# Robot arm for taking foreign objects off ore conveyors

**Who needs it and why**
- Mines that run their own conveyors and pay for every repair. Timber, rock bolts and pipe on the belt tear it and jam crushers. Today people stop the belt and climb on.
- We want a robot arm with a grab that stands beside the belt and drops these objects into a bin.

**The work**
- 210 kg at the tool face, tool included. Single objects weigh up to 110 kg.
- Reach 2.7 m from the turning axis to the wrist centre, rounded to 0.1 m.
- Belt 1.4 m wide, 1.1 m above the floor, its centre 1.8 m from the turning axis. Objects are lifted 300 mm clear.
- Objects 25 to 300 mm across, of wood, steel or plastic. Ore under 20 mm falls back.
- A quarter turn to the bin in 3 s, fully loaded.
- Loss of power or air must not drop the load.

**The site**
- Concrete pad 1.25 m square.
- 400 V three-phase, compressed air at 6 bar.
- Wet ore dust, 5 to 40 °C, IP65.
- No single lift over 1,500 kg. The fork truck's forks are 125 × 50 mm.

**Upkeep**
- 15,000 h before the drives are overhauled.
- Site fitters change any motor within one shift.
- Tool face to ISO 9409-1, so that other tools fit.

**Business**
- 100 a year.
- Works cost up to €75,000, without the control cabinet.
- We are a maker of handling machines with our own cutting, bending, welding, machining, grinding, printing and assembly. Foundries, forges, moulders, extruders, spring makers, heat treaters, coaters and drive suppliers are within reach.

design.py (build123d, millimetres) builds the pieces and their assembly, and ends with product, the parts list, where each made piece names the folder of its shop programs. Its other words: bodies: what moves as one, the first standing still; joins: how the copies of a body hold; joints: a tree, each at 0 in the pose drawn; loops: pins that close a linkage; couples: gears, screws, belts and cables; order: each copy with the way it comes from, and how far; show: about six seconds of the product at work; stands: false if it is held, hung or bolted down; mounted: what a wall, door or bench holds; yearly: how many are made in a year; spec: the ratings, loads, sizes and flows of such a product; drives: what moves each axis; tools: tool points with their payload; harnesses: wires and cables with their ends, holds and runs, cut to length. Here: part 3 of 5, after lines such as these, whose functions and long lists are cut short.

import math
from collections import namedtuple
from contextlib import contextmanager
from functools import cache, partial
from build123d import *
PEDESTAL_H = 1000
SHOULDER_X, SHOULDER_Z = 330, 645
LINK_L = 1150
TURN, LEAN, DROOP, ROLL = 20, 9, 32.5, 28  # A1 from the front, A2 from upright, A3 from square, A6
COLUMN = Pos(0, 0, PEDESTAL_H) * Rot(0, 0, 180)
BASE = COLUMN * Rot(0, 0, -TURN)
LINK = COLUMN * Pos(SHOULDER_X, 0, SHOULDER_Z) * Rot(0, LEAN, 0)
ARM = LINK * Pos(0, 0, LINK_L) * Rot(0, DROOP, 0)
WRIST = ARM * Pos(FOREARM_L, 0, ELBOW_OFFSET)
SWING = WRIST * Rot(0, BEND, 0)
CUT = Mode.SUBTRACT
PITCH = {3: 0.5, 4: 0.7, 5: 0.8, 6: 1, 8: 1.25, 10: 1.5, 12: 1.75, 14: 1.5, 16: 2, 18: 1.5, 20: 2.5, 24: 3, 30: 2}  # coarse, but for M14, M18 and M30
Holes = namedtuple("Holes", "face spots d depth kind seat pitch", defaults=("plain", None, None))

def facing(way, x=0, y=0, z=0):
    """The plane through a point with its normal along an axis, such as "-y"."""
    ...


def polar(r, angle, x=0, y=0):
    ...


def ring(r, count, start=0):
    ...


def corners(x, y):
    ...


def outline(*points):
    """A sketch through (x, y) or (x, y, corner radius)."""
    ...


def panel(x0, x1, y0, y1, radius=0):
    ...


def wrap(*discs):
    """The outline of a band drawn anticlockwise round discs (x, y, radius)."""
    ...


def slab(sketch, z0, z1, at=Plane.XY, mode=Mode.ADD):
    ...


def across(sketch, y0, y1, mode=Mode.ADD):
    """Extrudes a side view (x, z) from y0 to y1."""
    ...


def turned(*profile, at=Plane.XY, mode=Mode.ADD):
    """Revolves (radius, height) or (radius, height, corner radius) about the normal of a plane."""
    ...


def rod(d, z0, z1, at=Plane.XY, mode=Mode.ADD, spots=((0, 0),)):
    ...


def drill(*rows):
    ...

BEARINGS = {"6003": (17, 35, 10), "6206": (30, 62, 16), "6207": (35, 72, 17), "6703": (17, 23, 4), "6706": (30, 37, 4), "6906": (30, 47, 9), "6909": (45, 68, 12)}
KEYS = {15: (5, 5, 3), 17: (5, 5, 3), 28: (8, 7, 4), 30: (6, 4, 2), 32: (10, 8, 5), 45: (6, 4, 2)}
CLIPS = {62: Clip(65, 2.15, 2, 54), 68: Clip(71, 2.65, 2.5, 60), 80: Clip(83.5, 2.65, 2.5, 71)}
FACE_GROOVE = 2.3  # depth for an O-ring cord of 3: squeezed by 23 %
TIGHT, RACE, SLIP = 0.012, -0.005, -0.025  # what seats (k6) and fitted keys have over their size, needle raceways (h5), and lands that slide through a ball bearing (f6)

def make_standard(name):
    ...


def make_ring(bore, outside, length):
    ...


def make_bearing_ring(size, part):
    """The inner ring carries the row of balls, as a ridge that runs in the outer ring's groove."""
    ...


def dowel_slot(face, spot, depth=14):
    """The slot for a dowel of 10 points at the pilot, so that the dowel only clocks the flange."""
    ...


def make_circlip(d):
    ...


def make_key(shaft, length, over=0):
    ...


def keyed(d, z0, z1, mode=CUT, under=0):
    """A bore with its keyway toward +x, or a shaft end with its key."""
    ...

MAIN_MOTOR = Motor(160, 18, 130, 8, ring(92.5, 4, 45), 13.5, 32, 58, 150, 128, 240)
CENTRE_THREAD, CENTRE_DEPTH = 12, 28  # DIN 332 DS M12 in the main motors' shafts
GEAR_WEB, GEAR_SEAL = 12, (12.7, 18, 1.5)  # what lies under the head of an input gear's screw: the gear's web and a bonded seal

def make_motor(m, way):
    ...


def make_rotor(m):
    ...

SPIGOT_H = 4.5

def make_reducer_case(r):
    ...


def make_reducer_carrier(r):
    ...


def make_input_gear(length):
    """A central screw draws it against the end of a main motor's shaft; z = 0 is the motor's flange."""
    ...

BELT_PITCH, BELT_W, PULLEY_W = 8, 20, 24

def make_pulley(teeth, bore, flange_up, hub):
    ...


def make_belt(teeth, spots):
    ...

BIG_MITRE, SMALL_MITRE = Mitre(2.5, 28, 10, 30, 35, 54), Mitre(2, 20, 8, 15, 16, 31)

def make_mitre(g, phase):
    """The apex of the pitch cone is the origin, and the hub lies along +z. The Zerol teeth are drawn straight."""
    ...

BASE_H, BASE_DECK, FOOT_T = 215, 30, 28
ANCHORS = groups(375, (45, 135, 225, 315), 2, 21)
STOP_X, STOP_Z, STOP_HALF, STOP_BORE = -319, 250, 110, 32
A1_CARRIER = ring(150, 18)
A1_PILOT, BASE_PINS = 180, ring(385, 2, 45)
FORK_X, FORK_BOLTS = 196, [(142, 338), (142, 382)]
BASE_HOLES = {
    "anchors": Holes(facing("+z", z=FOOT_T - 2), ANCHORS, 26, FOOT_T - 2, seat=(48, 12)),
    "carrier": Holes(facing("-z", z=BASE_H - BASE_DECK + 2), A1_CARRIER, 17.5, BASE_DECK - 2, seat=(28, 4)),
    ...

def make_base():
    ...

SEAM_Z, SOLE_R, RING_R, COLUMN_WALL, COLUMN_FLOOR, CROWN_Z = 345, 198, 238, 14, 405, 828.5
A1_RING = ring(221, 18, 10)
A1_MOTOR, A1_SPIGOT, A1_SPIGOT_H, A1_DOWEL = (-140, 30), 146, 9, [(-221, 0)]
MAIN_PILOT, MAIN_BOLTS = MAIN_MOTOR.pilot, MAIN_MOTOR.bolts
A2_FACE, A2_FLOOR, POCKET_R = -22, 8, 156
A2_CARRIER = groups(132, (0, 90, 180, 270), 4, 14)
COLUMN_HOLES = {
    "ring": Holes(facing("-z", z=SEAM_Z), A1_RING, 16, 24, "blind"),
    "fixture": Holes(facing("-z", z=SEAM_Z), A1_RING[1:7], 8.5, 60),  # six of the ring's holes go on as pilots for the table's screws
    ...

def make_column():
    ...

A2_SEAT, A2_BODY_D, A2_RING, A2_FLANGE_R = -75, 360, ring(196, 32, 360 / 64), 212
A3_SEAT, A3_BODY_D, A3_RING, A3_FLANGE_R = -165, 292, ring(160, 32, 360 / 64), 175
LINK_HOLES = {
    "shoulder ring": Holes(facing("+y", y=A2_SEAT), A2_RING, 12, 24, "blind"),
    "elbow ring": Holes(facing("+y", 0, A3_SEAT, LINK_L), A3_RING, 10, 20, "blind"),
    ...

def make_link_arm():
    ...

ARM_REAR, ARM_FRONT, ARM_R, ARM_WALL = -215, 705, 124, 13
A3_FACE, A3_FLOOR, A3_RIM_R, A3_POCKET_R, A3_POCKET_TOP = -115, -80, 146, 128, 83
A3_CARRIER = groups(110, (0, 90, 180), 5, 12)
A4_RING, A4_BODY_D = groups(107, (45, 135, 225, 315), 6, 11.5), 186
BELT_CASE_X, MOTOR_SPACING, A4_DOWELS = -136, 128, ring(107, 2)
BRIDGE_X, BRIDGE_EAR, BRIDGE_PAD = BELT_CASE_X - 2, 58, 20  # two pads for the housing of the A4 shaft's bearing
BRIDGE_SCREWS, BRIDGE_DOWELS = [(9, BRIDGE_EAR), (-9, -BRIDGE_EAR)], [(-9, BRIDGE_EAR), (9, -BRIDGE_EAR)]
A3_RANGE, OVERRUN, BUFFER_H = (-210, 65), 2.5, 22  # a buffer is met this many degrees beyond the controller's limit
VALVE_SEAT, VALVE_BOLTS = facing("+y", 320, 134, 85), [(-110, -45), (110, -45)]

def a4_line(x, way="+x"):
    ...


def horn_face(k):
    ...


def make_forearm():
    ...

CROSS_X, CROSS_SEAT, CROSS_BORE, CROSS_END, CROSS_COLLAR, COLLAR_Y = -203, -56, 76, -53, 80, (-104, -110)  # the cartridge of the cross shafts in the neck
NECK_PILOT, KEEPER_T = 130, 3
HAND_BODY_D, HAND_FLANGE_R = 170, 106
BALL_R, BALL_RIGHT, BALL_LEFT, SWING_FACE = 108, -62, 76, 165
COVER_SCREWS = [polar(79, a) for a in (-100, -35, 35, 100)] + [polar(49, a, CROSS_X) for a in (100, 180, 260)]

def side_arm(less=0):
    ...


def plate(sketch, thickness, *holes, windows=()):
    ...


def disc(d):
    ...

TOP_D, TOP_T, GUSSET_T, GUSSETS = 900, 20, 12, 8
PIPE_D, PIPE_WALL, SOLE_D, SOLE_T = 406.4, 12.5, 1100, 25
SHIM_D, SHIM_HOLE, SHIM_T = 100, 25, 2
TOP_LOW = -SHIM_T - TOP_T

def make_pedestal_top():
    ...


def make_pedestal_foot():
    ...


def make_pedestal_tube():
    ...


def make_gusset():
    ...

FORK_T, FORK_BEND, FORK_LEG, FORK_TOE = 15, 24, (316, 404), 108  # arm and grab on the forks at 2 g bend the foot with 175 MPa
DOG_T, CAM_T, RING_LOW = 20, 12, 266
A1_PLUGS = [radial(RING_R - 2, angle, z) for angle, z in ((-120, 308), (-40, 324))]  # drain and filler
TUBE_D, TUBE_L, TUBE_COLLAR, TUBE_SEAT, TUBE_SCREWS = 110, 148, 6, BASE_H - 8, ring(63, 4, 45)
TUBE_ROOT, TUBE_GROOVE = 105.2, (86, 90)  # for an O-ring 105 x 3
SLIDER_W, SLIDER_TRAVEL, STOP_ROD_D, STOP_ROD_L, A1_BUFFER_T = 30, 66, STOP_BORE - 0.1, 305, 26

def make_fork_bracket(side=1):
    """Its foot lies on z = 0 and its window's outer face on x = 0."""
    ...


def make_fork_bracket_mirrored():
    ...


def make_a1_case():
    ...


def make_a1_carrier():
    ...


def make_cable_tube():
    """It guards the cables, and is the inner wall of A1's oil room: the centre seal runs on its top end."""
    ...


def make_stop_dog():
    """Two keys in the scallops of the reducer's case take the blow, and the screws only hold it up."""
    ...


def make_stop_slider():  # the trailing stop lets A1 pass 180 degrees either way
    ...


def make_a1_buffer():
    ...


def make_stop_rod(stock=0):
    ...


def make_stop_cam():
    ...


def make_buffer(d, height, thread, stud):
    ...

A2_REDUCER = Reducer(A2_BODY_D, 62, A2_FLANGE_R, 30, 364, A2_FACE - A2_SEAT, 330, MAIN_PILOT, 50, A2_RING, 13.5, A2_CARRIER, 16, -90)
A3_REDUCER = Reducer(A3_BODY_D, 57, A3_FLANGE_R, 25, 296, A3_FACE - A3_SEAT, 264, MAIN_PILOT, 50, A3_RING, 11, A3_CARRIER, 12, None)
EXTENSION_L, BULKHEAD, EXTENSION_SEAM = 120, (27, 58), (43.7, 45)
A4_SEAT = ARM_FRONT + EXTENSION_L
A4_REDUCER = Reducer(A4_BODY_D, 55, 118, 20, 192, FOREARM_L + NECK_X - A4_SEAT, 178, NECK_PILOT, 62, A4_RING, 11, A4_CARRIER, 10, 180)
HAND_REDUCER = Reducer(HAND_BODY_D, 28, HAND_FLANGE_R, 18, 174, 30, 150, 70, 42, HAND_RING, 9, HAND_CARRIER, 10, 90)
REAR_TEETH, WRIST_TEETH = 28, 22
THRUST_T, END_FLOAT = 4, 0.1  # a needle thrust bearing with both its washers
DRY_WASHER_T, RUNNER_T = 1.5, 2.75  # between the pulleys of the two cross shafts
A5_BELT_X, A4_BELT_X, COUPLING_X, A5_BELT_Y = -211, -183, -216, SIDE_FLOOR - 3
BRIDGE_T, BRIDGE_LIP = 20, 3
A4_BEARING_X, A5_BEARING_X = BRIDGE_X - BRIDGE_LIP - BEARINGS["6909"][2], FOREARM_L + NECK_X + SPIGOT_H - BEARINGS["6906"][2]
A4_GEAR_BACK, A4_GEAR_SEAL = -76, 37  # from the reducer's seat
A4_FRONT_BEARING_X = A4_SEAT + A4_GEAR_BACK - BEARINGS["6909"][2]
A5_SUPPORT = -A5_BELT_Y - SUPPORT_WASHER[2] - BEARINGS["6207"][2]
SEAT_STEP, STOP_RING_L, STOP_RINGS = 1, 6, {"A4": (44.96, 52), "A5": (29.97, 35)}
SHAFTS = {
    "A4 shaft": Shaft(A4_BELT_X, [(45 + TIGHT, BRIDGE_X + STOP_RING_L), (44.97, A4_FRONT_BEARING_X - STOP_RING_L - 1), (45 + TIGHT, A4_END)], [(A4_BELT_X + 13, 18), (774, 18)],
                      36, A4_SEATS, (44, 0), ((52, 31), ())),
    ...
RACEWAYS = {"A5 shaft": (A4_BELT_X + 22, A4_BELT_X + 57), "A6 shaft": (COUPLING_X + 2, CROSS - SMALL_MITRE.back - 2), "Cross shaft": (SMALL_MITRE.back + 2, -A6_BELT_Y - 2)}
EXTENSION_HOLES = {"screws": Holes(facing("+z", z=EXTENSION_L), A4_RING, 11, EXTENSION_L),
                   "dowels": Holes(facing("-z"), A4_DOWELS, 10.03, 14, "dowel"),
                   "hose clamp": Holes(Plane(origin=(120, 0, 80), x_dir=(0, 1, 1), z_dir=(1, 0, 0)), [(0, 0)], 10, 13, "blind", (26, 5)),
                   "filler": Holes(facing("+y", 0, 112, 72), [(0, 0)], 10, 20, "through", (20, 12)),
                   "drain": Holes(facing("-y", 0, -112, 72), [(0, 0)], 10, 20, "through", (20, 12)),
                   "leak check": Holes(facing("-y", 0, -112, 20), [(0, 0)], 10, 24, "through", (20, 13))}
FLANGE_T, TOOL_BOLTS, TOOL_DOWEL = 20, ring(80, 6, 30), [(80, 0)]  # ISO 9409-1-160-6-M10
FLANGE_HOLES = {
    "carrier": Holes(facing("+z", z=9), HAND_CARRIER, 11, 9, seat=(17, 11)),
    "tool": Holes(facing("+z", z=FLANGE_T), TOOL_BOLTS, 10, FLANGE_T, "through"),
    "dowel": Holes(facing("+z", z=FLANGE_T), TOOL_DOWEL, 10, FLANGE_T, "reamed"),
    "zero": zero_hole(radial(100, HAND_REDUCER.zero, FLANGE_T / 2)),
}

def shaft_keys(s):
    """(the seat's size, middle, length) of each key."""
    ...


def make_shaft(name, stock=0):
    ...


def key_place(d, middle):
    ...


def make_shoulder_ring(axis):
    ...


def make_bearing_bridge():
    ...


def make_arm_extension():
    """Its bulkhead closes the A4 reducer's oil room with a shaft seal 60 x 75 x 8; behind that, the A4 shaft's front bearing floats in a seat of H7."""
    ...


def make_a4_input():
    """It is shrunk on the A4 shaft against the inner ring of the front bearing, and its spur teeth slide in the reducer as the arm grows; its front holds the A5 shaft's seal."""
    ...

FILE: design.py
def make_a5_input():
    """The reducer holds its inner end, and a bearing in the side arm takes the belts' pull."""
    with BuildPart() as sleeve:
        tip, step, shoulder, seat = BALL_RIGHT + BIG_MITRE.front, BALL_RIGHT + A5_SUPPORT, BALL_RIGHT - A5_BELT_Y, (BEARINGS["6207"][0] + TIGHT) / 2
        turned((0, tip), (15, tip), (15, -26), (25, -26), (25, -20), (20, -20), (20, step - 2), (19.4, step), (seat, step), (seat, shoulder - 1), (seat - 0.3, shoulder), (0, shoulder))
        keyed(30, shoulder, shoulder + PULLEY_W, Mode.ADD)
        rod(23, tip, shoulder + PULLEY_W, mode=CUT)
    return sleeve.part


def make_a6_input():
    with BuildPart() as sleeve:
        turned((0, -26), (25, -26), (25, -20), (20, -20), (20, 25), (0, 25))
        keyed(15, -26, 12)
    return sleeve.part


def make_bearing_cartridge():
    with BuildPart() as cartridge:
        end = SWING_FACE - HAND_REDUCER.depth - 0.3  # the A6 reducer keeps the collar in
        seat = BEARINGS["6003"][1] / 2 - 0.01  # N7
        turned((18, 33), (23.3, 33), (24.02, 35), (24.02, 124), (30, 124), (30, end), (18, end), (seat, end - 0.5), (seat, 120), (15, 120), (15, 43), (seat, 43), (seat, 33.5))
    return cartridge.part


COVER_H, COVER_ROOM = 23, 17
COVER_HOLES = {"screws": Holes(facing("+z", z=15), COVER_SCREWS, 6.6, 15, seat=(11, 8))}


def make_belt_cover():
    with BuildPart() as cover:
        slab(side_arm(), 0, COVER_H)
        slab(side_arm(14), 0, COVER_ROOM, mode=CUT)
        drill(*COVER_HOLES.values())
    return cover.part


def make_tool_flange():
    with BuildPart() as flange:
        turned((0, 5), (35, 5), (35, 0.5), (35.5, 0), (99, 0), (100, 1), (100, FLANGE_T - 1), (99, FLANGE_T), (50.5, FLANGE_T), (50, FLANGE_T - 0.5), (50, FLANGE_T - 8), (0, FLANGE_T - 8))
        drill(*FLANGE_HOLES.values())
    return flange.part


# ---------------------------------------------------------------- air valves on the forearm
VALVE_AT, REGULATOR_AT, BRACKET_T = (-45, 35), (75, 10), 5
VALVE_SCREWS, REGULATOR_SCREWS = corners(62, 28), [(-29, 0), (29, 0)]
BRACKET_HOLES = {"units": Holes(facing("+z", z=BRACKET_T), [(x + at[0], y + at[1]) for at, spots in ((VALVE_AT, VALVE_SCREWS), (REGULATOR_AT, REGULATOR_SCREWS)) for x, y in spots],
                                5, BRACKET_T, "through")}


def make_valve_bracket():
    return plate(outline((-125, -62, 8), (135, -62, 8), (135, 50, 8), (60, 85, 8), (-125, 85, 8)), BRACKET_T, (9, VALVE_BOLTS), (5, BRACKET_HOLES["units"].spots))


def make_valve_block():
    with BuildPart() as block:
        slab(panel(-70, 70, -38, 38, 3), 0, 10)
        slab(panel(-54, 54, -38, 38, 2), 10, 36)
        for y in (-24, 0, 24):
            slab(panel(-30, 50, y - 10, y + 10, 2), 36, 66)
            slab(panel(-54, -32, y - 9, y + 9, 2), 36, 74)
        rod(5.5, 0, 10, mode=CUT, spots=VALVE_SCREWS)
    return block.part


def make_regulator():
    with BuildPart() as regulator:
        slab(panel(-36, 36, -16, 16, 3), 0, 10)
        slab(panel(-21, 21, -22, 22, 4), 10, 52)
        turned((0, -52), (14, -52, 3), (16, -22), (18, 22), (18, 62, 10), (0, 62), at=facing("+y", z=32))
        rod(36, 52, 66)
        rod(5.5, 0, 10, mode=CUT, spots=REGULATOR_SCREWS)
    return regulator.part


# ---------------------------------------------------------------- grab: z = 0 is the tool flange; its two halves are alike, turned by half a turn
ADAPTER_H, GRAB_T = 73, 12
SWIVEL_R, STRAP_T, STRAP_Z = 92, 4, FLANGE_T + HAND_REDUCER.face - HAND_REDUCER.flange_t / 2
FRAME_TOP, DECK_TOP = -ADAPTER_H - GRAB_T, -210
DECK_LOW = DECK_TOP - GRAB_T
WEB_Y, WEB_T, RAIL_T, SILL_T, RIB_X = 175, 8, 10, 6, 78
TOP_BOLTS, DECK_BOLTS = [(52 * k, 208) for k in range(-2, 3)], [(50 * k, 218) for k in range(-3, 5)]
SPARE_HOLES = [(146, 11), (146, 165)]
PIVOT_X, PIVOT_Z, AXLE_D, LUG_Y, LUG_T, MIDDLE_LUG_Y = 200, -322, 20, 180, 20, -24
AXLE_END, AXLE_PLAY = LUG_Y + LUG_T + 0.5, 0.06  # the nuts seat on the axle's shoulders
AXLE_RELIEF = AXLE_END + 2.5, AXLE_END + 5.5
TINE_T, TINES = 10, (167, 109, 74, 3, -55, -167)
KNEE, TIP, LEVER_BOLTS = (77, -176), (2, -286), [(33, -6), (36, -44)]
QUILL_D, QUILL_BORE, QUILL_SEAT, QUILL_L = 35, 21, 24, TINES[0] - TINES[-1] + TINE_T
TINE_BORE = QUILL_D + 0.3
LEVER_T, LEVER_PIN = 25, polar(162, 108)
LUG_R, LUG_BORE, CAP_SCREWS, CAP_GRIP = 44, 41, ring(31, 2), 16  # the middle lug is parted at its bore
SHELL_CRUSH, SHELL_PLAY, SHELL_COLLAR = 0.04, 0.25, (48, 3)
LUG_HOLES = {"bolts": Holes(facing("+y", 0, DECK_LOW - PIVOT_Z, LUG_T / 2), [(24, 0), (76, 0)], 8, 16, "blind"),
             "cap": Holes(facing("-y", z=LUG_T / 2), CAP_SCREWS, 8, 16, "blind")}
CAP_HOLES = Holes(facing("-y", 0, -CAP_GRIP, LUG_T / 2), CAP_SCREWS, 9, CAP_GRIP, seat=(14.5, 22))
LEVER_HOLES = {"pin": Holes(facing("+z", z=LEVER_T), [LEVER_PIN], 16.1, LEVER_T, "reamed"), "screws": Holes(facing("+z", z=LEVER_T), LEVER_BOLTS, 10, LEVER_T, "through")}
LUG_BOLTS = [(PIVOT_X + x, MIDDLE_LUG_Y) for x, _ in LUG_HOLES["bolts"].spots]
LEVER_Y = (TINES[1] + TINES[2]) / 2
TRUNNION_X, TRUNNION_Z, TRUNNION_HALF, TRUNNION_T = -15, -165, 56, 22
TRUNNION_BOLTS = [(TRUNNION_X + x, LEVER_Y + y) for x, y in corners(28, TRUNNION_HALF + TRUNNION_T / 2)]
CLEVIS_L, STROKE = 62, 125  # ISO 15552, bore 80
JAW_OPEN, JAW_SHUT = -3, 40
GRAB_PILOT, GRAB_DOWEL = 132, [polar(80, 15)]
GRAB_FACE = Plane(origin=(0, 0, -ADAPTER_H), x_dir=(0, -1, 0), z_dir=(0, 0, 1))  # the grab's top, seen from the swivel's hub
ADAPTER_HOLES = {"screws": Holes(facing("-z", z=-20), TOOL_BOLTS, 11, 20, seat=(17, ADAPTER_H - 20))}
GRAB_TOP_HOLES = {"dowel": Holes(facing("+z", z=GRAB_T), GRAB_DOWEL, 9.98, GRAB_T, "reamed")}
TRUNNION_HOLES = {"pin": Holes(facing("+z", z=TRUNNION_T), [(0, 0)], 23, TRUNNION_T, "reamed"),
                  "bolts": Holes(facing("-y", 0, DECK_TOP - TRUNNION_Z, TRUNNION_T / 2), [(-28, 0), (28, 0)], 10, 20, "blind")}
CLEVIS_HOLES = {"pin": Holes(facing("+y", y=22), [(0, 0)], 16, 44, "reamed"), "rod": Holes(facing("-x", -CLEVIS_L), [(0, 0)], 20, 32, "through", pitch=1.5)}


def make_swivel_hub():
    """The turning half of the air feed-through between flange and grab."""
    with BuildPart() as hub:
        pilot = GRAB_PILOT / 2 - 0.03
        turned((40, 6), (49, 6), (49.98, 5), (49.98, 0), (97, 0), (97, -4), (SWIVEL_R, -4), (SWIVEL_R, -40), (97, -40), (97, 1 - ADAPTER_H), (96, -ADAPTER_H),
               (pilot, -ADAPTER_H), (pilot, -ADAPTER_H - 5), (pilot - 1, -ADAPTER_H - 6), (60, -ADAPTER_H - 6), (60, -22), (40, -22))
        drill(*ADAPTER_HOLES.values())
        rod(10, 0, 22, GRAB_FACE, CUT, TOOL_BOLTS)
        dowel_slot(Plane.XY, *TOOL_DOWEL)
        dowel_slot(GRAB_FACE.offset(14), *GRAB_DOWEL)
    return hub.part


def make_swivel_ring():
    """Its standing half, with the strap that ties it to the A6 reducer's case."""
    with BuildPart() as swivel:
        turned((SWIVEL_R + 0.05, -4.05), (HAND_FLANGE_R + 1, -4.05, 2), (HAND_FLANGE_R + 1, -39.95, 2), (SWIVEL_R + 0.05, -39.95))
        slab(panel(-12, 12, -30, STRAP_Z + 8, 4), -HAND_FLANGE_R - STRAP_T, -HAND_FLANGE_R, facing("+x"))
        rod(6.6, 0, STRAP_T, facing("-x", -HAND_FLANGE_R, 0, STRAP_Z), CUT)
    return swivel.part


def both(spots):
    return spots + [(-x, -y) for x, y in spots]


def make_grab_top():
    return plate(panel(-147, 147, -228, 228, 3), GRAB_T, (11, TOOL_BOLTS + both(TOP_BOLTS)), (GRAB_PILOT, [(0, 0)]), (GRAB_TOP_HOLES["dowel"].d, GRAB_DOWEL))


def make_grab_deck():
    windows = [panel(-250, 45, LEVER_Y - TRUNNION_HALF, LEVER_Y + TRUNNION_HALF, 6), panel(125, 282, LEVER_Y - 24, LEVER_Y + 24, 6)]
    return plate(panel(-298, 298, -240, 240, 130), GRAB_T, (11, both(DECK_BOLTS + TRUNNION_BOLTS)), (9, both(LUG_BOLTS + SPARE_HOLES)), windows=[Rot(0, 0, a) * w for a in (0, 180) for w in windows])


def make_frame_web():
    low, top = DECK_TOP + SILL_T, FRAME_TOP - RAIL_T
    return plate(outline((-237, low), (237, low), (237, -156), (120, top), (-120, top), (-237, -156)), WEB_T)


def make_frame_rail():
    return plate(panel(-130, 130, WEB_Y - 8, 226, 3), RAIL_T, (11, TOP_BOLTS))


def make_frame_sill():
    return plate(outline((-240, WEB_Y - 3), (240, WEB_Y - 3), (240, 208), (208, 232), (-208, 232), (-240, 208)), SILL_T, (11, DECK_BOLTS))

def make_frame_rib():
    return plate(panel(WEB_Y + WEB_T, 226, DECK_TOP + SILL_T, FRAME_TOP - RAIL_T), WEB_T, (12, [(207, -150)]))


def make_pivot_lug():
    top = DECK_LOW - PIVOT_Z
    return plate(wrap((0, 0, 50), (-14, top, 0), (-100, top, 0), (-100, 56, 0)), LUG_T, (AXLE_D + 0.3, [(0, 0)]))


def lug_blank():
    top = DECK_LOW - PIVOT_Z
    return plate(wrap((0, 0, LUG_R), (92, 50, 0), (92, top, 0), (0, top, 0)) & outline((-60, 0), (LUG_R, 0), (92, 50), (92, top), (-60, top)), LUG_T)


def cap_blank():
    return plate(disc(2 * LUG_R) & panel(-60, 60, -60, 0), LUG_T)


def make_middle_lug():
    """It bears the middle of the jaw's tube. Lug, cap and the bush's two halves go round the tube when the jaw is welded and coated."""
    with BuildPart() as lug:
        add(lug_blank())
        rod(LUG_BORE, 0, LUG_T, mode=CUT)
        drill(*LUG_HOLES.values())
    return lug.part


def make_lug_cap():
    with BuildPart() as cap:
        add(cap_blank())
        rod(LUG_BORE, 0, LUG_T, mode=CUT)
        drill(CAP_HOLES)
    return cap.part


def middle_bush_ring():
    with BuildPart() as bush:
        half, (collar, width) = (LUG_T + SHELL_PLAY) / 2, SHELL_COLLAR
        side = [((LUG_BORE + SHELL_CRUSH) / 2, half), (collar / 2, half), (collar / 2, half + width), ((QUILL_D + SHELL_PLAY) / 2, half + width)]
        turned(*side, *[(r, -z) for r, z in side[::-1]])
    return bush.part


def make_middle_bush():
    """A half shell. The cap squeezes the pair, and their collars keep them in; their joint stands square to the cap's, so that they centre it."""
    with BuildPart() as shell:
        add(middle_bush_ring())
        split(bisect_by=Plane.YZ)
    return shell.part


GUARD_HALF, GUARD_H, GUARD_W, GUARD_T, GUARD_BEND = 52, 78, 36, 6, 8


def make_lever_guard():
    with BuildPart() as guard:
        x, h, t, r = GUARD_HALF, GUARD_H, GUARD_T, GUARD_BEND
        across(outline((x, 0), (x, h, r + t), (-x, h, r + t), (-x, 0), (t - x, 0), (t - x, h - t, r), (x - t, h - t, r), (x - t, 0)), 0, GUARD_W)
    return guard.part


def make_tine():
    """Drawn about its pivot, x outward and y up."""
    with BuildPart() as tine:
        first, last = Vector(-2, -268), Vector(40, -194)
        run = (last - first).normalized()
        slab(outline((-14, -44), (20, -74, 40), (45, -172, 30), tuple(last)[:2], (-16, -292, 8), (9, -304, 11), (104, -184, 34), (47, 8)), 0, TINE_T)
        rod(96, 0, TINE_T)
        for k in range(8):
            spot = first + (last - first) * (k + 0.5) / 8
            slab(Pos(spot) * Rot(0, 0, math.degrees(math.atan2(run.Y, run.X))) * outline((-4, 2), (-2, -5), (2, -5), (4, 2)), 0, TINE_T, mode=CUT)
        for d, spots in ((TINE_BORE, [(0, 0)]), (12.5, [KNEE]), (8.5, [TIP])):
            rod(d, 0, TINE_T, mode=CUT, spots=spots)
    return tine.part


def make_drive_tine():
    with BuildPart() as tine:
        add(make_tine())
        rod(10.5, 0, TINE_T, mode=CUT, spots=LEVER_BOLTS)
    return tine.part


def make_jaw_lever():
    with BuildPart() as lever:
        slab(wrap((0, 0, 47), (*LEVER_BOLTS[1], 20)), 0, LEVER_T)
        slab(wrap((0, 0, 30), (*LEVER_PIN, 19)), 0, LEVER_T)
        rod(TINE_BORE, 0, LEVER_T, mode=CUT)
        drill(*LEVER_HOLES.values())
    return lever.part


def make_jaw_axle(stock=0):
    with BuildPart() as axle:
        end, r, (low, high) = AXLE_END, (AXLE_D - AXLE_PLAY) / 2, AXLE_RELIEF
        half = [(r + stock, end - 2), (r - 0.4, end), (8, end), (8, low), (6.5, low), (6.5, high), (8, high), (8, end + 25.5), (6.5, end + 27), (0, end + 27)]
        turned(*[(x, -z) for x, z in half[::-1]], *half)
    return axle.part


def make_jaw_tube():
    """All six tines are welded to it, so any one of them can take the cylinder's whole torque."""
    with BuildPart() as tube:
        add(make_ring(QUILL_BORE, QUILL_D, QUILL_L))
        for z in (0, QUILL_L - TINE_T - 0.5):
            rod(QUILL_SEAT, z, z + TINE_T + 0.5, mode=CUT)
    return tube.part


def make_collar_bush():
    with BuildPart() as bush:
        r, bore, top = QUILL_SEAT / 2 + 0.035, AXLE_D / 2 + 0.05, LUG_Y - TINES[0] + TINE_T / 2 - 1
        turned((bore, 0), (r - 0.4, 0), (r, 1), (r, TINE_T), (19, TINE_T), (19, top), (bore, top))
    return bush.part


SLEEVES = {"Knee": (13, 25), "Tip": (9, 18)}  # bore, outside
GAPS = [a - b - TINE_T for a, b in zip(TINES, TINES[1:])]


def make_sleeve(kind, length):
    return make_ring(*SLEEVES[kind], length)


def make_trunnion_block():
    with BuildPart() as block:
        low = DECK_TOP - TRUNNION_Z
        slab(outline((-40, low), (40, low), (40, -12, 8), (16, 22, 12), (-16, 22, 12), (-40, -12, 8)), 0, TRUNNION_T)
        drill(*TRUNNION_HOLES.values())
    return block.part


def make_clevis():
    with BuildPart() as clevis:
        gap = LEVER_T / 2 + 1
        slab(outline((-CLEVIS_L, -22, 3), (17, -22), (17, -gap), (30 - CLEVIS_L, -gap, 7), (30 - CLEVIS_L, gap, 7), (17, gap), (17, 22), (-CLEVIS_L, 22, 3)), -16, 16)
        drill(*CLEVIS_HOLES.values())
    return clevis.part


def make_clevis_pin():
    with BuildPart() as pin:
        turned((0, -50), (7, -50), (7.97, -49), (7.97, -45.85), (6, -45.85), (6, -44.5), (7.97, -44.5), (7.97, 0), (11, 0), (11, 4), (0, 4))
    return pin.part


def make_air_cylinder():
    """Along x, about its trunnion."""
    with BuildPart() as cylinder:
        along = facing("+x")
        slab(panel(-44, 44, -44, 44, 16), -190, -10, along)
        rod(20, -190, -10, along, spots=corners(36, 36))
        for x0, x1 in ((-225, -190), (-14, 28)):
            slab(panel(-47, 47, -47, 47, 8), x0, x1, along)
        slab(panel(0.5 - TRUNNION_HALF, TRUNNION_HALF - 0.5, -48, 48, 8), -13, 13, along)
        rod(20, -TRUNNION_HALF - 20, TRUNNION_HALF + 20, facing("+y"))
        rod(80, -186, -186 + STROKE + 32, along, CUT)
        rod(25.1, -40, 28, along, CUT)
    return cylinder.part


def make_air_ram():
    """Along x, from the shoulder that the clevis is screwed against."""
    with BuildPart() as ram:
        turned((0, -280), (39.95, -280), (39.95, -248), (12.5, -248), (12.5, 0), (10, 0), (10, 28), (0, 28), at=facing("+x"))
    return ram.part


# ================================================================ putting it together, in the order of assembly
ORANGE, PALE, DARK, GREY, BLACK = "#f4500f paint", "#d8d4cc paint", "#1c1a1a paint", "#9c9c98 paint", "#202024 paint"
IRON, CAST_AL, AL, S235, S355 = "ductile iron", "aluminium A356", "aluminium 6061-T6", "mild steel S235", "structural steel S355"
C45, CRMO, POM = "steel C45", "alloy steel 42CrMo4", "acetal (POM)"
PIECES, BUILDS, PLACES, BODIES = {}, {}, {}, {"base": []}
JOINS, JOINTS, COUPLES, LOOPS, DRIVES, ORDER = [], [], [], [], [], [[]]


def piece(name, build, **facts):
    PIECES[name], BUILDS[name], PLACES[name] = facts, build, []


def made(name, build, material, finish, **more):
    piece(name, build, folder=name.lower().replace(" ", "_"), material=material, finish=finish, **more)
    return name


def bought(name, build, sold_as, grams, finish="steel", **more):
    if name not in PIECES:
        piece(name, build, bought=sold_as, grams=grams, finish=finish, **more)
    return name


def standard(name, size, finish="zinc steel", **more):
    if name not in PIECES:
        piece(name, partial(make_standard, size), bought=size, finish=finish, **more)
    return name


def place(name, body, *places):
    """Adds copies of a piece to a body, and gives their names."""
    names = [f"{name}-{len(PLACES[name]) + k + 1}" for k in range(len(places))]
    PLACES[name] += places
    BODIES.setdefault(body, []).extend(names)
    return names


def point(frame, x=0, y=0, z=0):
    return [round(v, 3) for v in (frame * Pos(x, y, z)).position]


def way(frame, x=0, y=0, z=1):
    return [round(v, 6) for v in (frame * Pos(x, y, z)).position - frame.position]


def on(frame, plane):
    return frame * plane.location


def put(names, frame, travel, **more):
    """A step: the copies come in along the frame's z axis, from above it or (negative travel) from below."""
    ORDER[-1].append({"put": names, "from": way(frame, z=math.copysign(1, travel)), "travel": abs(travel), **more})
    return names


def fit(name, body, frame, travel, to=None, how="press"):
    # Gears and pulleys are pressed on a k6 seat and driven by a key; the set screws of mitre gears and pulleys are left off
    names = put(place(name, body, frame), frame, travel)
    if to:
        join(names, to, how)
    return names


def join(names, others, how):
    JOINS.extend([a, b, how] for a in names for b in others)


@contextmanager
def group(name, frame, travel):
    ORDER.append([])
    yield
    steps = ORDER.pop()
    ORDER[-1].append({"group": name, "steps": steps})
    put([f"@{name}"], frame, travel)


def screws(name, size, body, frame, spots, lift=0, finish="zinc steel", aside=None):
    """Screws, washers or nuts along the frame's z axis. Under an overhang they are brought in from aside(x, y) first."""
    d, _, length = size.split()[1][1:].partition("x")
    travel = float(length or 18) + 5 if aside and (length or int(d) < 10) else float(length or 2.2 * int(d)) + 1
    names = place(standard(name, size, finish), body, *[frame * Pos(x, y, lift) for x, y in spots])
    if aside:
        ORDER[-1] += [{"put": [copy], "path": [way(frame, z=travel), way(frame, *aside(*spot), 0)]} for copy, spot in zip(names, spots)]
    else:
        put(names, frame, travel)


def outward(x, y):
    return polar(350, math.degrees(math.atan2(y, x)))


def taps(d, spots, z0, z1, male=False, pitch=None):
    return [{"male": male, "d": d, "pitch": pitch or PITCH[d], "from": [x, y, z0], "to": [x, y, z1]} for x, y in spots]


def hinge(name, parent, body, frame, span=None):
    JOINTS.append({"name": name, "type": "hinge", "on": parent, "moves": body, "at": point(frame), "axis": way(frame), **({"range": span} if span else {})})


def ball_bearing(name, size, build, share=1):
    bore, outside, width = BEARINGS[size]
    return bought(name, build, f"deep groove ball bearing {size}-2RZ {bore}x{outside}x{width}", round(share * (outside**2 - bore**2) * width / 250))


def bearing(size, frame, travel, housing, shaft):
    """housing and shaft: (body, copy that the ring is pressed to, or None for a sliding seat)."""
    names = []
    for part, share, (body, seat) in (("outer", 0.6, housing), ("inner", 0.4, shaft)):
        names += place(ball_bearing(f"Bearing {size} {part} ring", size, partial(make_bearing_ring, size, part), share), body, frame)
        join(names[-1:], seat or [], "press")
    return put(names, frame, travel)


def circlip(d, body, frame, travel, seat):
    fit(bought(f"Circlip {d}", partial(make_circlip, d), f"circlip DIN 472 {d}x{CLIPS[d].thick}", math.ceil(d * d * CLIPS[d].thick / 700), "blackened steel"), body, frame * Pos(0, 0, 0.05), travel, seat, "snap")


def dowels(size, body, frame, spots, sunk, seat):
    name = standard(f"Dowel {size}", f"ISO2338 {size}", "steel")
    join(put(place(name, body, *[frame * Pos(x, y, -sunk) for x, y in spots]), frame, sunk + 2), seat, "press")


def needles(bore, body, frame, travel, tube):
    outside = {17: 23, 30: 37}[bore] + 0.05  # a drawn cup is oversize until it is pressed in, and then leaves its shaft 0.035 of play
    return fit(bought(f"Needle bearing HK{bore}12", partial(make_ring, bore + 0.08, outside, 12), f"drawn cup needle bearing HK{bore}12", bore), body, frame, travel, tube)


def line_tube(name, body, frame, tube):
    """Fits a tube with the steady bearings that keep the long shaft inside it from whirling, and with its needle bearings and lip rings, the deepest first."""
    s = SHAFTS[name]
    steady = {22: "6703", 36: "6706"}[s.bore]
    bore, outside, width = BEARINGS[steady]
    for mouth, depth, cup, lips in zip((frame * Pos(0, 0, s.start) * UNDER, frame * Pos(0, 0, s.steps[-1][1])), s.seats, s.cups, s.lips):
        if depth > cup:  # the outer ring is bonded in, and the shaft's f6 land slides in the inner one with 0.01 to 0.03 of play; both are drawn as one
            fit(ball_bearing(f"Steady bearing {steady}", steady, partial(make_ring, bore, outside - 0.02, width)), body, mouth * Pos(0, 0, -depth), depth + 2, tube, "glue")
        for z in sorted({cup, *lips} - {0}, reverse=True):
            (needles if z == cup else lip_ring)(bore, body, mouth * Pos(0, 0, -z), z + 2, tube)


def lip_ring(bore, body, frame, travel, tube):
    """One stands between each needle bearing and the belts. The needles in the wrist run in its oil; those behind the elbow are packed with grease between two rings."""
    outside, width = {17: (23, 3), 30: (37, 4)}[bore]
    name = bought("Lip ring" + " 30" * (bore == 30), partial(make_ring, bore - 0.02, outside + 0.2, width), f"sealing ring G{bore}x{outside}x{width}", width - 2, "black rubber", material="rubber FKM")
    fit(name, body, frame, travel, tube)


def o_ring(name, bore, body, flange, travel):
    ring_name = standard(name, f"ORING {bore}x3", "black rubber", material="rubber NBR")
    put(place(ring_name, body, flange * Pos(0, 0, FACE_GROOVE / 2)), flange, travel)


def thrust_bearing(shaft, tube, frame, travel):
    """Its one washer lies on a tube's end at z = 0; the cage and the other washer run with the shaft."""
    sold_as = "needle thrust bearing AXK1730 with two washers AS1730"
    put(place(bought("Thrust bearing washer", partial(make_ring, 17.2, 29.8, 0.98), sold_as, 3), tube, frame)
        + place(bought("Thrust bearing cage", partial(make_ring, 17.1, 29.8, THRUST_T - 1.03), sold_as, 8), shaft, frame * Pos(0, 0, 1.03)), frame, travel)


def retainer(shaft, tube, frame, seat):
    """The mitre gears' thrust goes into the needle thrust bearing in the oil. These two washers in the dry belt case only keep an idle shaft from sinking into mesh."""
    fit(bought("Dry thrust washer", partial(make_ring, 18, 32, DRY_WASHER_T), "PTFE-lined plain thrust washer 18x32x1.5", 6, "bronze"), tube, frame, 35, seat, "glue")
    fit(bought("Thrust runner", partial(make_ring, 17.05, 30, RUNNER_T), "hardened bearing washer LS1730", 10), shaft, frame * Pos(0, 0, DRY_WASHER_T + END_FLOAT), 35)


def key(shaft, copy, end, body, frame):
    d, middle, length = shaft_keys(SHAFTS[shaft])[end]
    size = f"{KEYS[d][0]}x{KEYS[d][1]}x{length}"
    fit(bought(f"Key {size}", partial(make_key, d, length, TIGHT), f"parallel key DIN 6885 {size}", 3), body, frame * key_place(d, middle), 4, copy)


def bored_as(bore):
    width, height, depth = KEYS[bore]
    return f"finish-bored {bore} H7 with a keyway {width} x {height - depth + 0.3:g} and set screw"


def pulley(name, teeth, bore, flange_up, hub=0):
    return bought(name, partial(make_pulley, teeth, bore, flange_up, hub), f"toothed pulley HTD {teeth}-8M-20, hub {abs(hub)}, {bored_as(bore)}", teeth**2 - bore**2 // 4 - 50)


def belt(name, teeth, *spots):
    length = BELT_PITCH * (teeth + round(sum(map(math.dist, spots, spots[1:] + spots[:1])) / BELT_PITCH))
    return bought(name, partial(make_belt, teeth, spots), f"toothed belt HTD {length}-8M-20", length // 9, "black rubber", material="rubber CR")


def mitre(name, g, phase):
    hand = "wheel" if phase else "pinion"
    return bought(name, partial(make_mitre, g, phase), f"case-hardened, ground Zerol mitre {hand} m{g.module} z{g.teeth}, {bored_as(g.bore)}", 10 * g.bore - 60)


def buffer(name, body, frame, finish, d=40, height=BUFFER_H, thread=8, stud=12):
    """Screwed in with thread lock. It stops its axis at set-up speed; at working speed the monitored axis limits keep the arm off it, and after a crash it is renewed."""
    sold_as = f"polyurethane bump stop {d}x{height} with a steel face and M{thread} stud"
    fit(bought(name, partial(make_buffer, d, height, thread, stud), sold_as, d * height // 12, finish, threads=taps(thread, [(0, 0)], 0, -stud, True)), body, frame, stud + 2)


def oil_plug(body, frame, spots=((0, 0),)):
    screws("Small oil plug, thread sealant", "ISO4762 M10x8", body, frame, spots, finish=ORANGE)


def motor(axis, m, sockets, body, frame, travel, rotor_body):
    """4800 rpm is the top speed; the rated torque lasts up to the speed at which it gives the rated power."""
    strong = axis == "A2"  # its brake has to hold the stretched arm, 46 N m, even when the counterbalance has lost its gas
    brake_l = 53 if strong else 40
    sold_as = (f"AC servomotor 5.5 kW 400 V, 30 N m rated, 75 N m peak, 4800 rpm, with 24 V brake {55 if strong else 40} N m and resolver" if m is MAIN_MOTOR else
               "AC servomotor 2.5 kW 400 V, 11 N m rated, 28 N m peak, 4800 rpm, with 24 V brake 15 N m and resolver")
    grams, size = (16500, 4500, 3000 if strong else 2300, 200) if m is MAIN_MOTOR else (8000, 2000, 1000, 200), "A2" if strong else "Main" if m is MAIN_MOTOR else "Wrist"
    parts = place(bought(f"{axis} motor stator", partial(make_motor, m, sockets), sold_as, grams[0], BLACK), body, frame)
    centre = {"threads": taps(CENTRE_THREAD, [(0, 0)], -m.stub, CENTRE_DEPTH - m.stub)} if m is MAIN_MOTOR else {}
    parts += place(bought(f"{size} motor rotor", partial(make_rotor, m), sold_as, grams[1], **centre), rotor_body, frame * Rot(0, 0, 180 * (axis == "A6")))
    parts += place(bought(f"{size} motor brake", partial(make_ring, m.shaft + 1, m.rear - 24, brake_l), sold_as, grams[2]), body, frame * Pos(0, 0, m.stator + 14))
    parts += place(bought(f"{size} motor resolver", partial(make_ring, m.shaft + 1, 52, 16), sold_as, grams[3], "copper"), body, frame * Pos(0, 0, m.stator + 14 + brake_l))
    return put(parts, frame, travel)


def reducer(axis, r, grams, size):
    """The names of a reducer's case and carrier, and what the unit is sold as."""
    sold_as = f"cycloidal reducer size {size}, ratio {RATIOS[axis]}, with angular contact main bearings and output seal"
    case = bought(f"{axis} reducer case", partial(make_reducer_case, r), sold_as, grams[0], ORANGE,
                  **({"threads": [{"male": False, "d": 6, "pitch": 1, "from": [-r.flange_r, 0, r.flange_t / 2], "to": [12 - r.flange_r, 0, r.flange_t / 2]}]} if r is HAND_REDUCER else {}))
    carrier = bought(f"{axis} reducer carrier", partial(make_reducer_carrier, r), sold_as, grams[1], ORANGE, threads=taps(r.tap, r.taps, r.face, r.face - 2 * r.tap))
    return case, carrier, sold_as


def main_drive(axis, body, frame, gear_length, sold_as, sockets, travel, mate):
    """A main motor with its O-ring and its reducer's input gear."""
    rotor = f"{axis} rotor"
    with group(f"{axis} motor", frame, travel):
        parts = motor(axis, MAIN_MOTOR, sockets, body, frame, 10, rotor)
        o_ring("Motor O ring", MAIN_PILOT + 6, body, frame, -10)
        gear = fit(bought(f"{axis} input gear", partial(make_input_gear, gear_length), sold_as, 900), rotor, frame, -55, parts[1:2])
        web, sunk = frame * Pos(0, 0, -MAIN_MOTOR.stub - GEAR_WEB) * UNDER, gear_length - MAIN_MOTOR.stub - GEAR_WEB
        fit(bought("Input gear washer", partial(make_ring, *GEAR_SEAL), "steel washer 12.7x18x1.5 with a bonded FKM seal", 1), rotor, web, sunk + 2)
        fit(standard("Input gear screw, thread lock", "ISO4762 M12x35"), rotor, web * Pos(0, 0, GEAR_SEAL[2]), sunk + 36)
    screws("Main motor screw", "ISO4762 M12x35", body, frame, MAIN_BOLTS, MAIN_MOTOR.flange)
    hinge(rotor, body, rotor, frame)
    COUPLES.append({"follows": rotor, "drive": axis, "ratio": RATIOS[axis], "between": gear + mate, "unit": True})
    drive(axis, parts)


def drive(axis, parts, **more):
    rated, peak, speed = RATINGS[axis]
    DRIVES.append({"joint": axis, "by": parts[:2], "rated": rated, "peak": peak, "speed": speed, "brake": True, **more})


def shaft_seal(bore=48, outside=68, width=10):
    name = "Shaft seal" + f" {bore}x{outside}" * (bore != 48)
    return bought(name, partial(make_ring, bore, outside + 0.3, width), f"radial shaft seal DIN 3760 {bore}x{outside}x{width}", (outside**2 - bore**2) * width // 770, "black rubber", material="rubber FKM")


RATIOS = {"A1": 215, "A2": 235, "A3": 220, "A4": 160, "A5": 165, "A6": 120}
RATINGS = {"A1": (4900, 12000, 123), "A2": (6000, 14000, 115), "A3": (4900, 9500, 112), "A4": (1400, 3200, 179), "A5": (1300, 2800, 172), "A6": (900, 1800, 219)}
UNDER = Rot(180, 0, 0)

# ---- pedestal, welded with fillet welds
sole = fit(made("Pedestal foot", make_pedestal_foot, S355, DARK), "base", BASE * Pos(0, 0, -PEDESTAL_H), 10)
pipe = fit(made("Pedestal tube", make_pedestal_tube, S355, DARK), "base", BASE * Pos(0, 0, SOLE_T - PEDESTAL_H), 50, sole, "weld")
table = fit(made("Pedestal top", make_pedestal_top, S355, DARK), "base", BASE * Pos(0, 0, TOP_LOW), 50, pipe, "weld")
made("Gusset", make_gusset, S355, DARK)
for z, tilt, seat in ((SOLE_T - PEDESTAL_H, 90, sole), (TOP_LOW, -90, table)):
    for k in range(GUSSETS):
        spoke = BASE * Rot(0, 0, 360 * k / GUSSETS)
        gusset = place("Gusset", "base", spoke * Pos(PIPE_D / 2, 0, z) * Rot(tilt, 0, 0) * Pos(0, 0, -GUSSET_T / 2))
        join(put(gusset, on(spoke, facing("+x")), 360), seat + pipe, "weld")
dowels("20x40", "base", BASE, BASE_PINS, -TOP_LOW, table)
bought("Shim washer", partial(make_ring, SHIM_HOLE, SHIM_D, SHIM_T), "pack of stainless shim washers 25x100, about 2 thick", 115, material="stainless steel 304")
join(put(place("Shim washer", "base", *[BASE * Pos(x, y, -SHIM_T) for x, y in ANCHORS]), BASE, 30), table, "glue")

# ---- A1: column, reducer and base are screwed together from below, then set on the pedestal
A1_SOLD = f"hollow cycloidal reducer size 500, ratio {RATIOS['A1']}, with angular contact main bearings and output seal"
with group("turret", BASE, 60):
    column = fit(made("Column", make_column, IRON, ORANGE), "column", COLUMN, 10)
    dowels("10x24", "column", COLUMN * Pos(0, 0, SEAM_Z) * UNDER, A1_DOWEL, 14, column)
    with group("A1 reducer", COLUMN, -40):
        ports = [{"male": False, "d": 10, "pitch": PITCH[10], "from": point(face.location), "to": point(face.location, z=-14)} for face in A1_PLUGS]
        a1_case = place(bought("A1 reducer case", make_a1_case, A1_SOLD, 52000, ORANGE, threads=ports), "column", COLUMN)
        a1_carrier = place(bought("A1 reducer carrier", make_a1_carrier, A1_SOLD, 62000, threads=taps(16, A1_CARRIER, BASE_H, BASE_H + 30) + taps(5, TUBE_SCREWS, TUBE_SEAT, TUBE_SEAT + 14)), "base", BASE)
        put(a1_case + a1_carrier, BASE, 10)
        fit(shaft_seal(), "column", COLUMN * Pos(*A1_MOTOR, SEAM_Z - 10), 15, a1_case)
        TUBE = BASE * Pos(0, 0, TUBE_SEAT - TUBE_COLLAR)
        with group("cable tube", TUBE, -TUBE_L):
            fit(made("Cable tube", make_cable_tube, C45, "blackened steel"), "base", TUBE, 10)
            fit(standard("Tube O ring", "ORING 105x3", "black rubber", material="rubber NBR"), "base", TUBE * Pos(0, 0, sum(TUBE_GROOVE) / 2), 70)
        screws("Cable tube screw", "ISO4762 M5x16", "base", TUBE * UNDER, TUBE_SCREWS)
        fit(shaft_seal(TUBE_D, 130, 12), "column", COLUMN * Pos(0, 0, SEAM_Z - 10), 25, a1_case)
        for face in A1_PLUGS:
            oil_plug("column", on(COLUMN, face))
    dog = fit(made("Stop dog", make_stop_dog, CRMO, ORANGE), "column", COLUMN * Pos(0, 0, RING_LOW - DOG_T), -40)
    screws("Stop dog screw", "ISO4762 M16x120", "column", COLUMN * UNDER, [A1_RING[0], A1_RING[-1]], DOG_T - RING_LOW, ORANGE)
    screws("A1 ring screw", "ISO4762 M16x100", "column", COLUMN * UNDER, A1_RING[1:-1], -RING_LOW, ORANGE)
    with group("base", BASE, -120):
        base = fit(made("Base", make_base, IRON, PALE), "base", BASE, 10)
        BASE_STEPS = ORDER[-1]
        STOP = on(BASE, facing("-y", STOP_X, 0, STOP_Z))
        slider = put(place(made("Stop slider", make_stop_slider, C45, ORANGE), "stop slider", STOP * Pos(0, 0, -SLIDER_W / 2)), BASE, 90)
        bought("A1 buffer", make_a1_buffer, "polyurethane buffer block 73x52x26, bore 31.4", 95, "black rubber", material="TPU")
        pads = put(place("A1 buffer", "base", *[STOP * turn * Pos(0, 0, SLIDER_TRAVEL + SLIDER_W / 2) for turn in (Rot(), UNDER)]), BASE, 70)
        join(pads, fit(made("Stop rod", make_stop_rod, CRMO, "blackened steel"), "base", STOP, 310), "press")  # the connector box's hood keeps the rod in
    screws("A1 carrier screw", "ISO4762 M16x55", "base", on(BASE, BASE_HOLES["carrier"].face), A1_CARRIER)
screws("Anchor washer", "ISO7089 M24", "base", BASE, ANCHORS, FOOT_T - 2, aside=outward)
screws("Anchor bolt", "ISO4017 M24x100", "base", BASE, ANCHORS, FOOT_T + 2, aside=outward)
screws("Anchor washer", "ISO7089 M24", "base", BASE * UNDER, ANCHORS, -TOP_LOW, aside=outward)
screws("Anchor nut", "ISO4032 M24", "base", BASE * UNDER, ANCHORS, 4 - TOP_LOW, aside=outward)
made("Fork bracket", make_fork_bracket, S235, PALE)
made("Mirrored fork bracket", make_fork_bracket_mirrored, S235, PALE)
for name in ("Fork bracket", "Mirrored fork bracket"):
    for turn in (0, 180):
        side = on(BASE * Rot(0, 0, turn), facing("+y" if name == "Fork bracket" else "-y"))
        put(place(name, "base", BASE * Rot(0, 0, turn) * Pos(FORK_X, 0, FOOT_T)), side, 260)
screws("Fork bolt", "ISO4017 M16x40", "base", BASE, BASE_HOLES["forks"].spots, FOOT_T + FORK_T)
hinge("A1", "base", "column", COLUMN, [-185 - TURN, 185 - TURN])
JOINTS.append({"name": "trailing stop", "type": "slide", "on": "base", "moves": "stop slider", "at": point(STOP), "axis": way(STOP), "range": [-SLIDER_TRAVEL, SLIDER_TRAVEL]})
M1 = COLUMN * Pos(*A1_MOTOR, COLUMN_FLOOR)
main_drive("A1", "column", M1, 104, A1_SOLD, "+z", 420, a1_case)

# ---- A2: the link arm takes both its reducers, and is hung on the column
R2, R3 = on(LINK, facing("+y", y=A2_SEAT)), on(LINK, facing("+y", 0, A3_SEAT, LINK_L))
M2, M3 = on(COLUMN, facing("+y", SHOULDER_X, A2_FLOOR, SHOULDER_Z)), on(ARM, facing("+y", y=A3_FLOOR))
CAM_BOLTS = {33.75: (27, 28, 29), 90: (23, 24, 25)}  # where each stop cam lies, and the ring screws that hold it
with group("link arm", R2, -60):
    link = fit(made("Link arm", make_link_arm, IRON, ORANGE), "link arm", LINK, 10)
    cases = {}
    for axis, r, seat, inner, body, grams, size in (("A2", A2_REDUCER, R2, M2 * Pos(0, 0, A2_SEAT - A2_FLOOR), "column", (26000, 62000), 600),
                                                   ("A3", A3_REDUCER, R3, M3 * Pos(0, 0, A3_SEAT - A3_FLOOR), "forearm", (18000, 40000), 500)):
        case, carrier, sold_as = reducer(axis, r, grams, size)
        o_ring(f"{axis} O ring", r.body + 4, "link arm", seat, 10)
        parts = put(place(case, "link arm", seat) + place(carrier, body, inner), seat, 80)
        fit(shaft_seal(), body, inner * Pos(0, 0, r.face + SPIGOT_H - 10), 15, parts[1:])
        cases[axis] = sold_as, parts[:1] if axis == "A2" else parts[1:]
    for row in (LINK_HOLES["shoulder oil"], LINK_HOLES["elbow oil"]):
        screws("Oil plug, thread sealant", "ISO4762 M12x12", "link arm", on(LINK, row.face), row.spots, finish=ORANGE)
    made("Stop cam", make_stop_cam, S355, ORANGE)
    for angle, bolts in CAM_BOLTS.items():
        put(place("Stop cam", "link arm", R2 * Rot(0, 0, -angle) * Pos(0, 0, A2_REDUCER.flange_t) * (Pos(0, 0, CAM_T) * UNDER if angle == 90 else Pos())), R2, 40)
        screws("Stop cam screw", "ISO4762 M12x60", "link arm", R2, [A2_RING[k] for k in bolts], A2_REDUCER.flange_t + CAM_T, ORANGE)
    screws("A2 ring screw", "ISO4762 M12x50", "link arm", R2, [s for k, s in enumerate(A2_RING) if k not in sum(CAM_BOLTS.values(), ())], A2_REDUCER.flange_t, ORANGE)
    screws("A3 ring screw", "ISO4762 M10x40", "link arm", R3, A3_RING, A3_REDUCER.flange_t, ORANGE)
screws("A2 carrier screw", "ISO4762 M16x55", "column", M2, A2_CARRIER, finish=ORANGE)
hinge("A2", "column", "link arm", M2, [-50 - LEAN, 85 - LEAN])
main_drive("A2", "column", M2, 142, cases["A2"][0], "+y", 360, cases["A2"][1])
for k, (name, finish) in enumerate((("A2 front buffer", ORANGE), ("A2 rear buffer", "white plastic")), 1):
    buffer(name, "column", on(COLUMN, COLUMN_HOLES[f"buffer {k}"].face), finish)

# ---- A3 and the forearm
LINE = on(ARM, a4_line(0))
forearm = put(place(made("Forearm", make_forearm, CAST_AL, ORANGE), "forearm", ARM), M3, 60)
bought("A3 carrier washer", partial(make_ring, 13, 20, 2), "hardened washer ISO 7092 13x20x2", 3, ORANGE)
put(place("A3 carrier washer", "forearm", *[M3 * Pos(*spot) for spot in A3_CARRIER]), M3, 30)
screws("A3 carrier screw", "ISO4762 M12x55", "forearm", M3, A3_CARRIER, 2, ORANGE)
hinge("A3", "link arm", "forearm", M3, [limit - DROOP for limit in A3_RANGE])
for k in (0, 1):
    buffer("A3 buffer", "forearm", on(ARM, horn_face(k)), "black plastic")
main_drive("A3", "forearm", M3, 138, cases["A3"][0], "+y", 340, cases["A3"][1])

# ---- A4: the outer shaft from behind, then its front bearing and gear, the extension and the reducer from the front
R4 = LINE * Pos(0, 0, A4_SEAT)
for name in SHAFTS:
    made(name, partial(make_shaft, name), "bearing steel 100Cr6" if name in RACEWAYS else CRMO, "steel")
a4_shaft = place("A4 shaft", "A4 shaft", LINE)
EXTENSION, BRIDGE = LINE * Pos(0, 0, ARM_FRONT), on(ARM, a4_line(BRIDGE_X, "-x"))
dowels("6x18", "forearm", BRIDGE, BRIDGE_DOWELS, 9, forearm)
with group("outer shaft", LINE, -1100):
    put(a4_shaft, LINE, 10)
    line_tube("A4 shaft", "A4 shaft", LINE, a4_shaft)
    fit(made("A4 shoulder ring", partial(make_shoulder_ring, "A4"), CRMO, "blackened steel"), "A4 shaft", LINE * Pos(0, 0, BRIDGE_X - BRIDGE_LIP), -55, a4_shaft)
    bearing("6909", LINE * Pos(0, 0, A4_BEARING_X), -60, ("forearm", None), ("A4 shaft", a4_shaft))
    bridge = fit(made("Bearing bridge", make_bearing_bridge, C45, "blackened steel"), "forearm", BRIDGE, -960)
    circlip(68, "forearm", LINE * Pos(0, 0, A4_BEARING_X) * UNDER, 40, bridge)
    key("A4 shaft", a4_shaft, 0, "A4 shaft", LINE)
    a4_pulley = fit(pulley("A4 shaft pulley", REAR_TEETH, 45, True, A4_BEARING_X - A4_BELT_X - PULLEY_W), "A4 shaft", LINE * Pos(0, 0, A4_BELT_X), -40, a4_shaft)
screws("Bridge screw", "ISO4762 M8x30", "forearm", BRIDGE, BRIDGE_SCREWS, BRIDGE_T)
fit("A4 shoulder ring", "A4 shaft", LINE * Pos(0, 0, A4_FRONT_BEARING_X - STOP_RING_L), 65, a4_shaft)  # ring, bearing and gear go on warm
bearing("6909", LINE * Pos(0, 0, A4_FRONT_BEARING_X), 60, ("forearm", None), ("A4 shaft", a4_shaft))
key("A4 shaft", a4_shaft, 1, "A4 shaft", LINE)

case, carrier, sold_as = reducer("A4", A4_REDUCER, (8000, 12000), 150)
a4_gear = fit(bought("A4 input gear", make_a4_input, sold_as, 1200), "A4 shaft", R4, 50, a4_shaft)
fit(shaft_seal(30, 42, 7), "A4 shaft", R4 * Pos(0, 0, A4_GEAR_SEAL), 12, a4_gear)
dowels("10x24", "forearm", EXTENSION, A4_DOWELS, 12, forearm)
extension = fit(made("Arm extension", make_arm_extension, AL, ORANGE), "forearm", EXTENSION, 20)
fit(shaft_seal(60, 75, 8), "forearm", EXTENSION * Pos(0, 0, BULKHEAD[1] - 9), 80, extension)
o_ring("A4 O ring", A4_BODY_D + 4, "forearm", R4, 10)
a4_reducer = put(place(case, "forearm", R4) + place(carrier, "wrist", R4), R4, 90)
screws("A4 ring screw", "ISO4762 M10x160", "forearm", R4, A4_RING, A4_REDUCER.flange_t, ORANGE)
o_ring("Neck O ring", NECK_PILOT + 6, "wrist", R4 * Pos(0, 0, A4_REDUCER.face) * UNDER, -10)
for name in ("filler", "drain", "leak check"):
    oil_plug("forearm", on(EXTENSION, EXTENSION_HOLES[name].face))
hinge("A4", "forearm", "wrist", R4, [-350, 350])
hinge("A4 shaft", "forearm", "A4 shaft", LINE * Pos(0, 0, BELT_CASE_X))

# ---- the wrist is built on the bench, with the two inner shafts; its neck and its hand are each filled to two thirds with oil, and the belt case between them is dry
NECK, ACROSS, CENTRE, HAND = on(WRIST, facing("-x", CROSS_X)), on(WRIST, facing("-y", CROSS_X)), on(WRIST, facing("-y")), on(SWING, facing("+x"))
R5, R6, SWING_CENTRE = on(SWING, facing("-y", y=BALL_RIGHT)), HAND * Pos(0, 0, SWING_FACE), on(SWING, facing("-y"))
TUBE_END = Pos(0, 0, BIG_MITRE.front) * UNDER
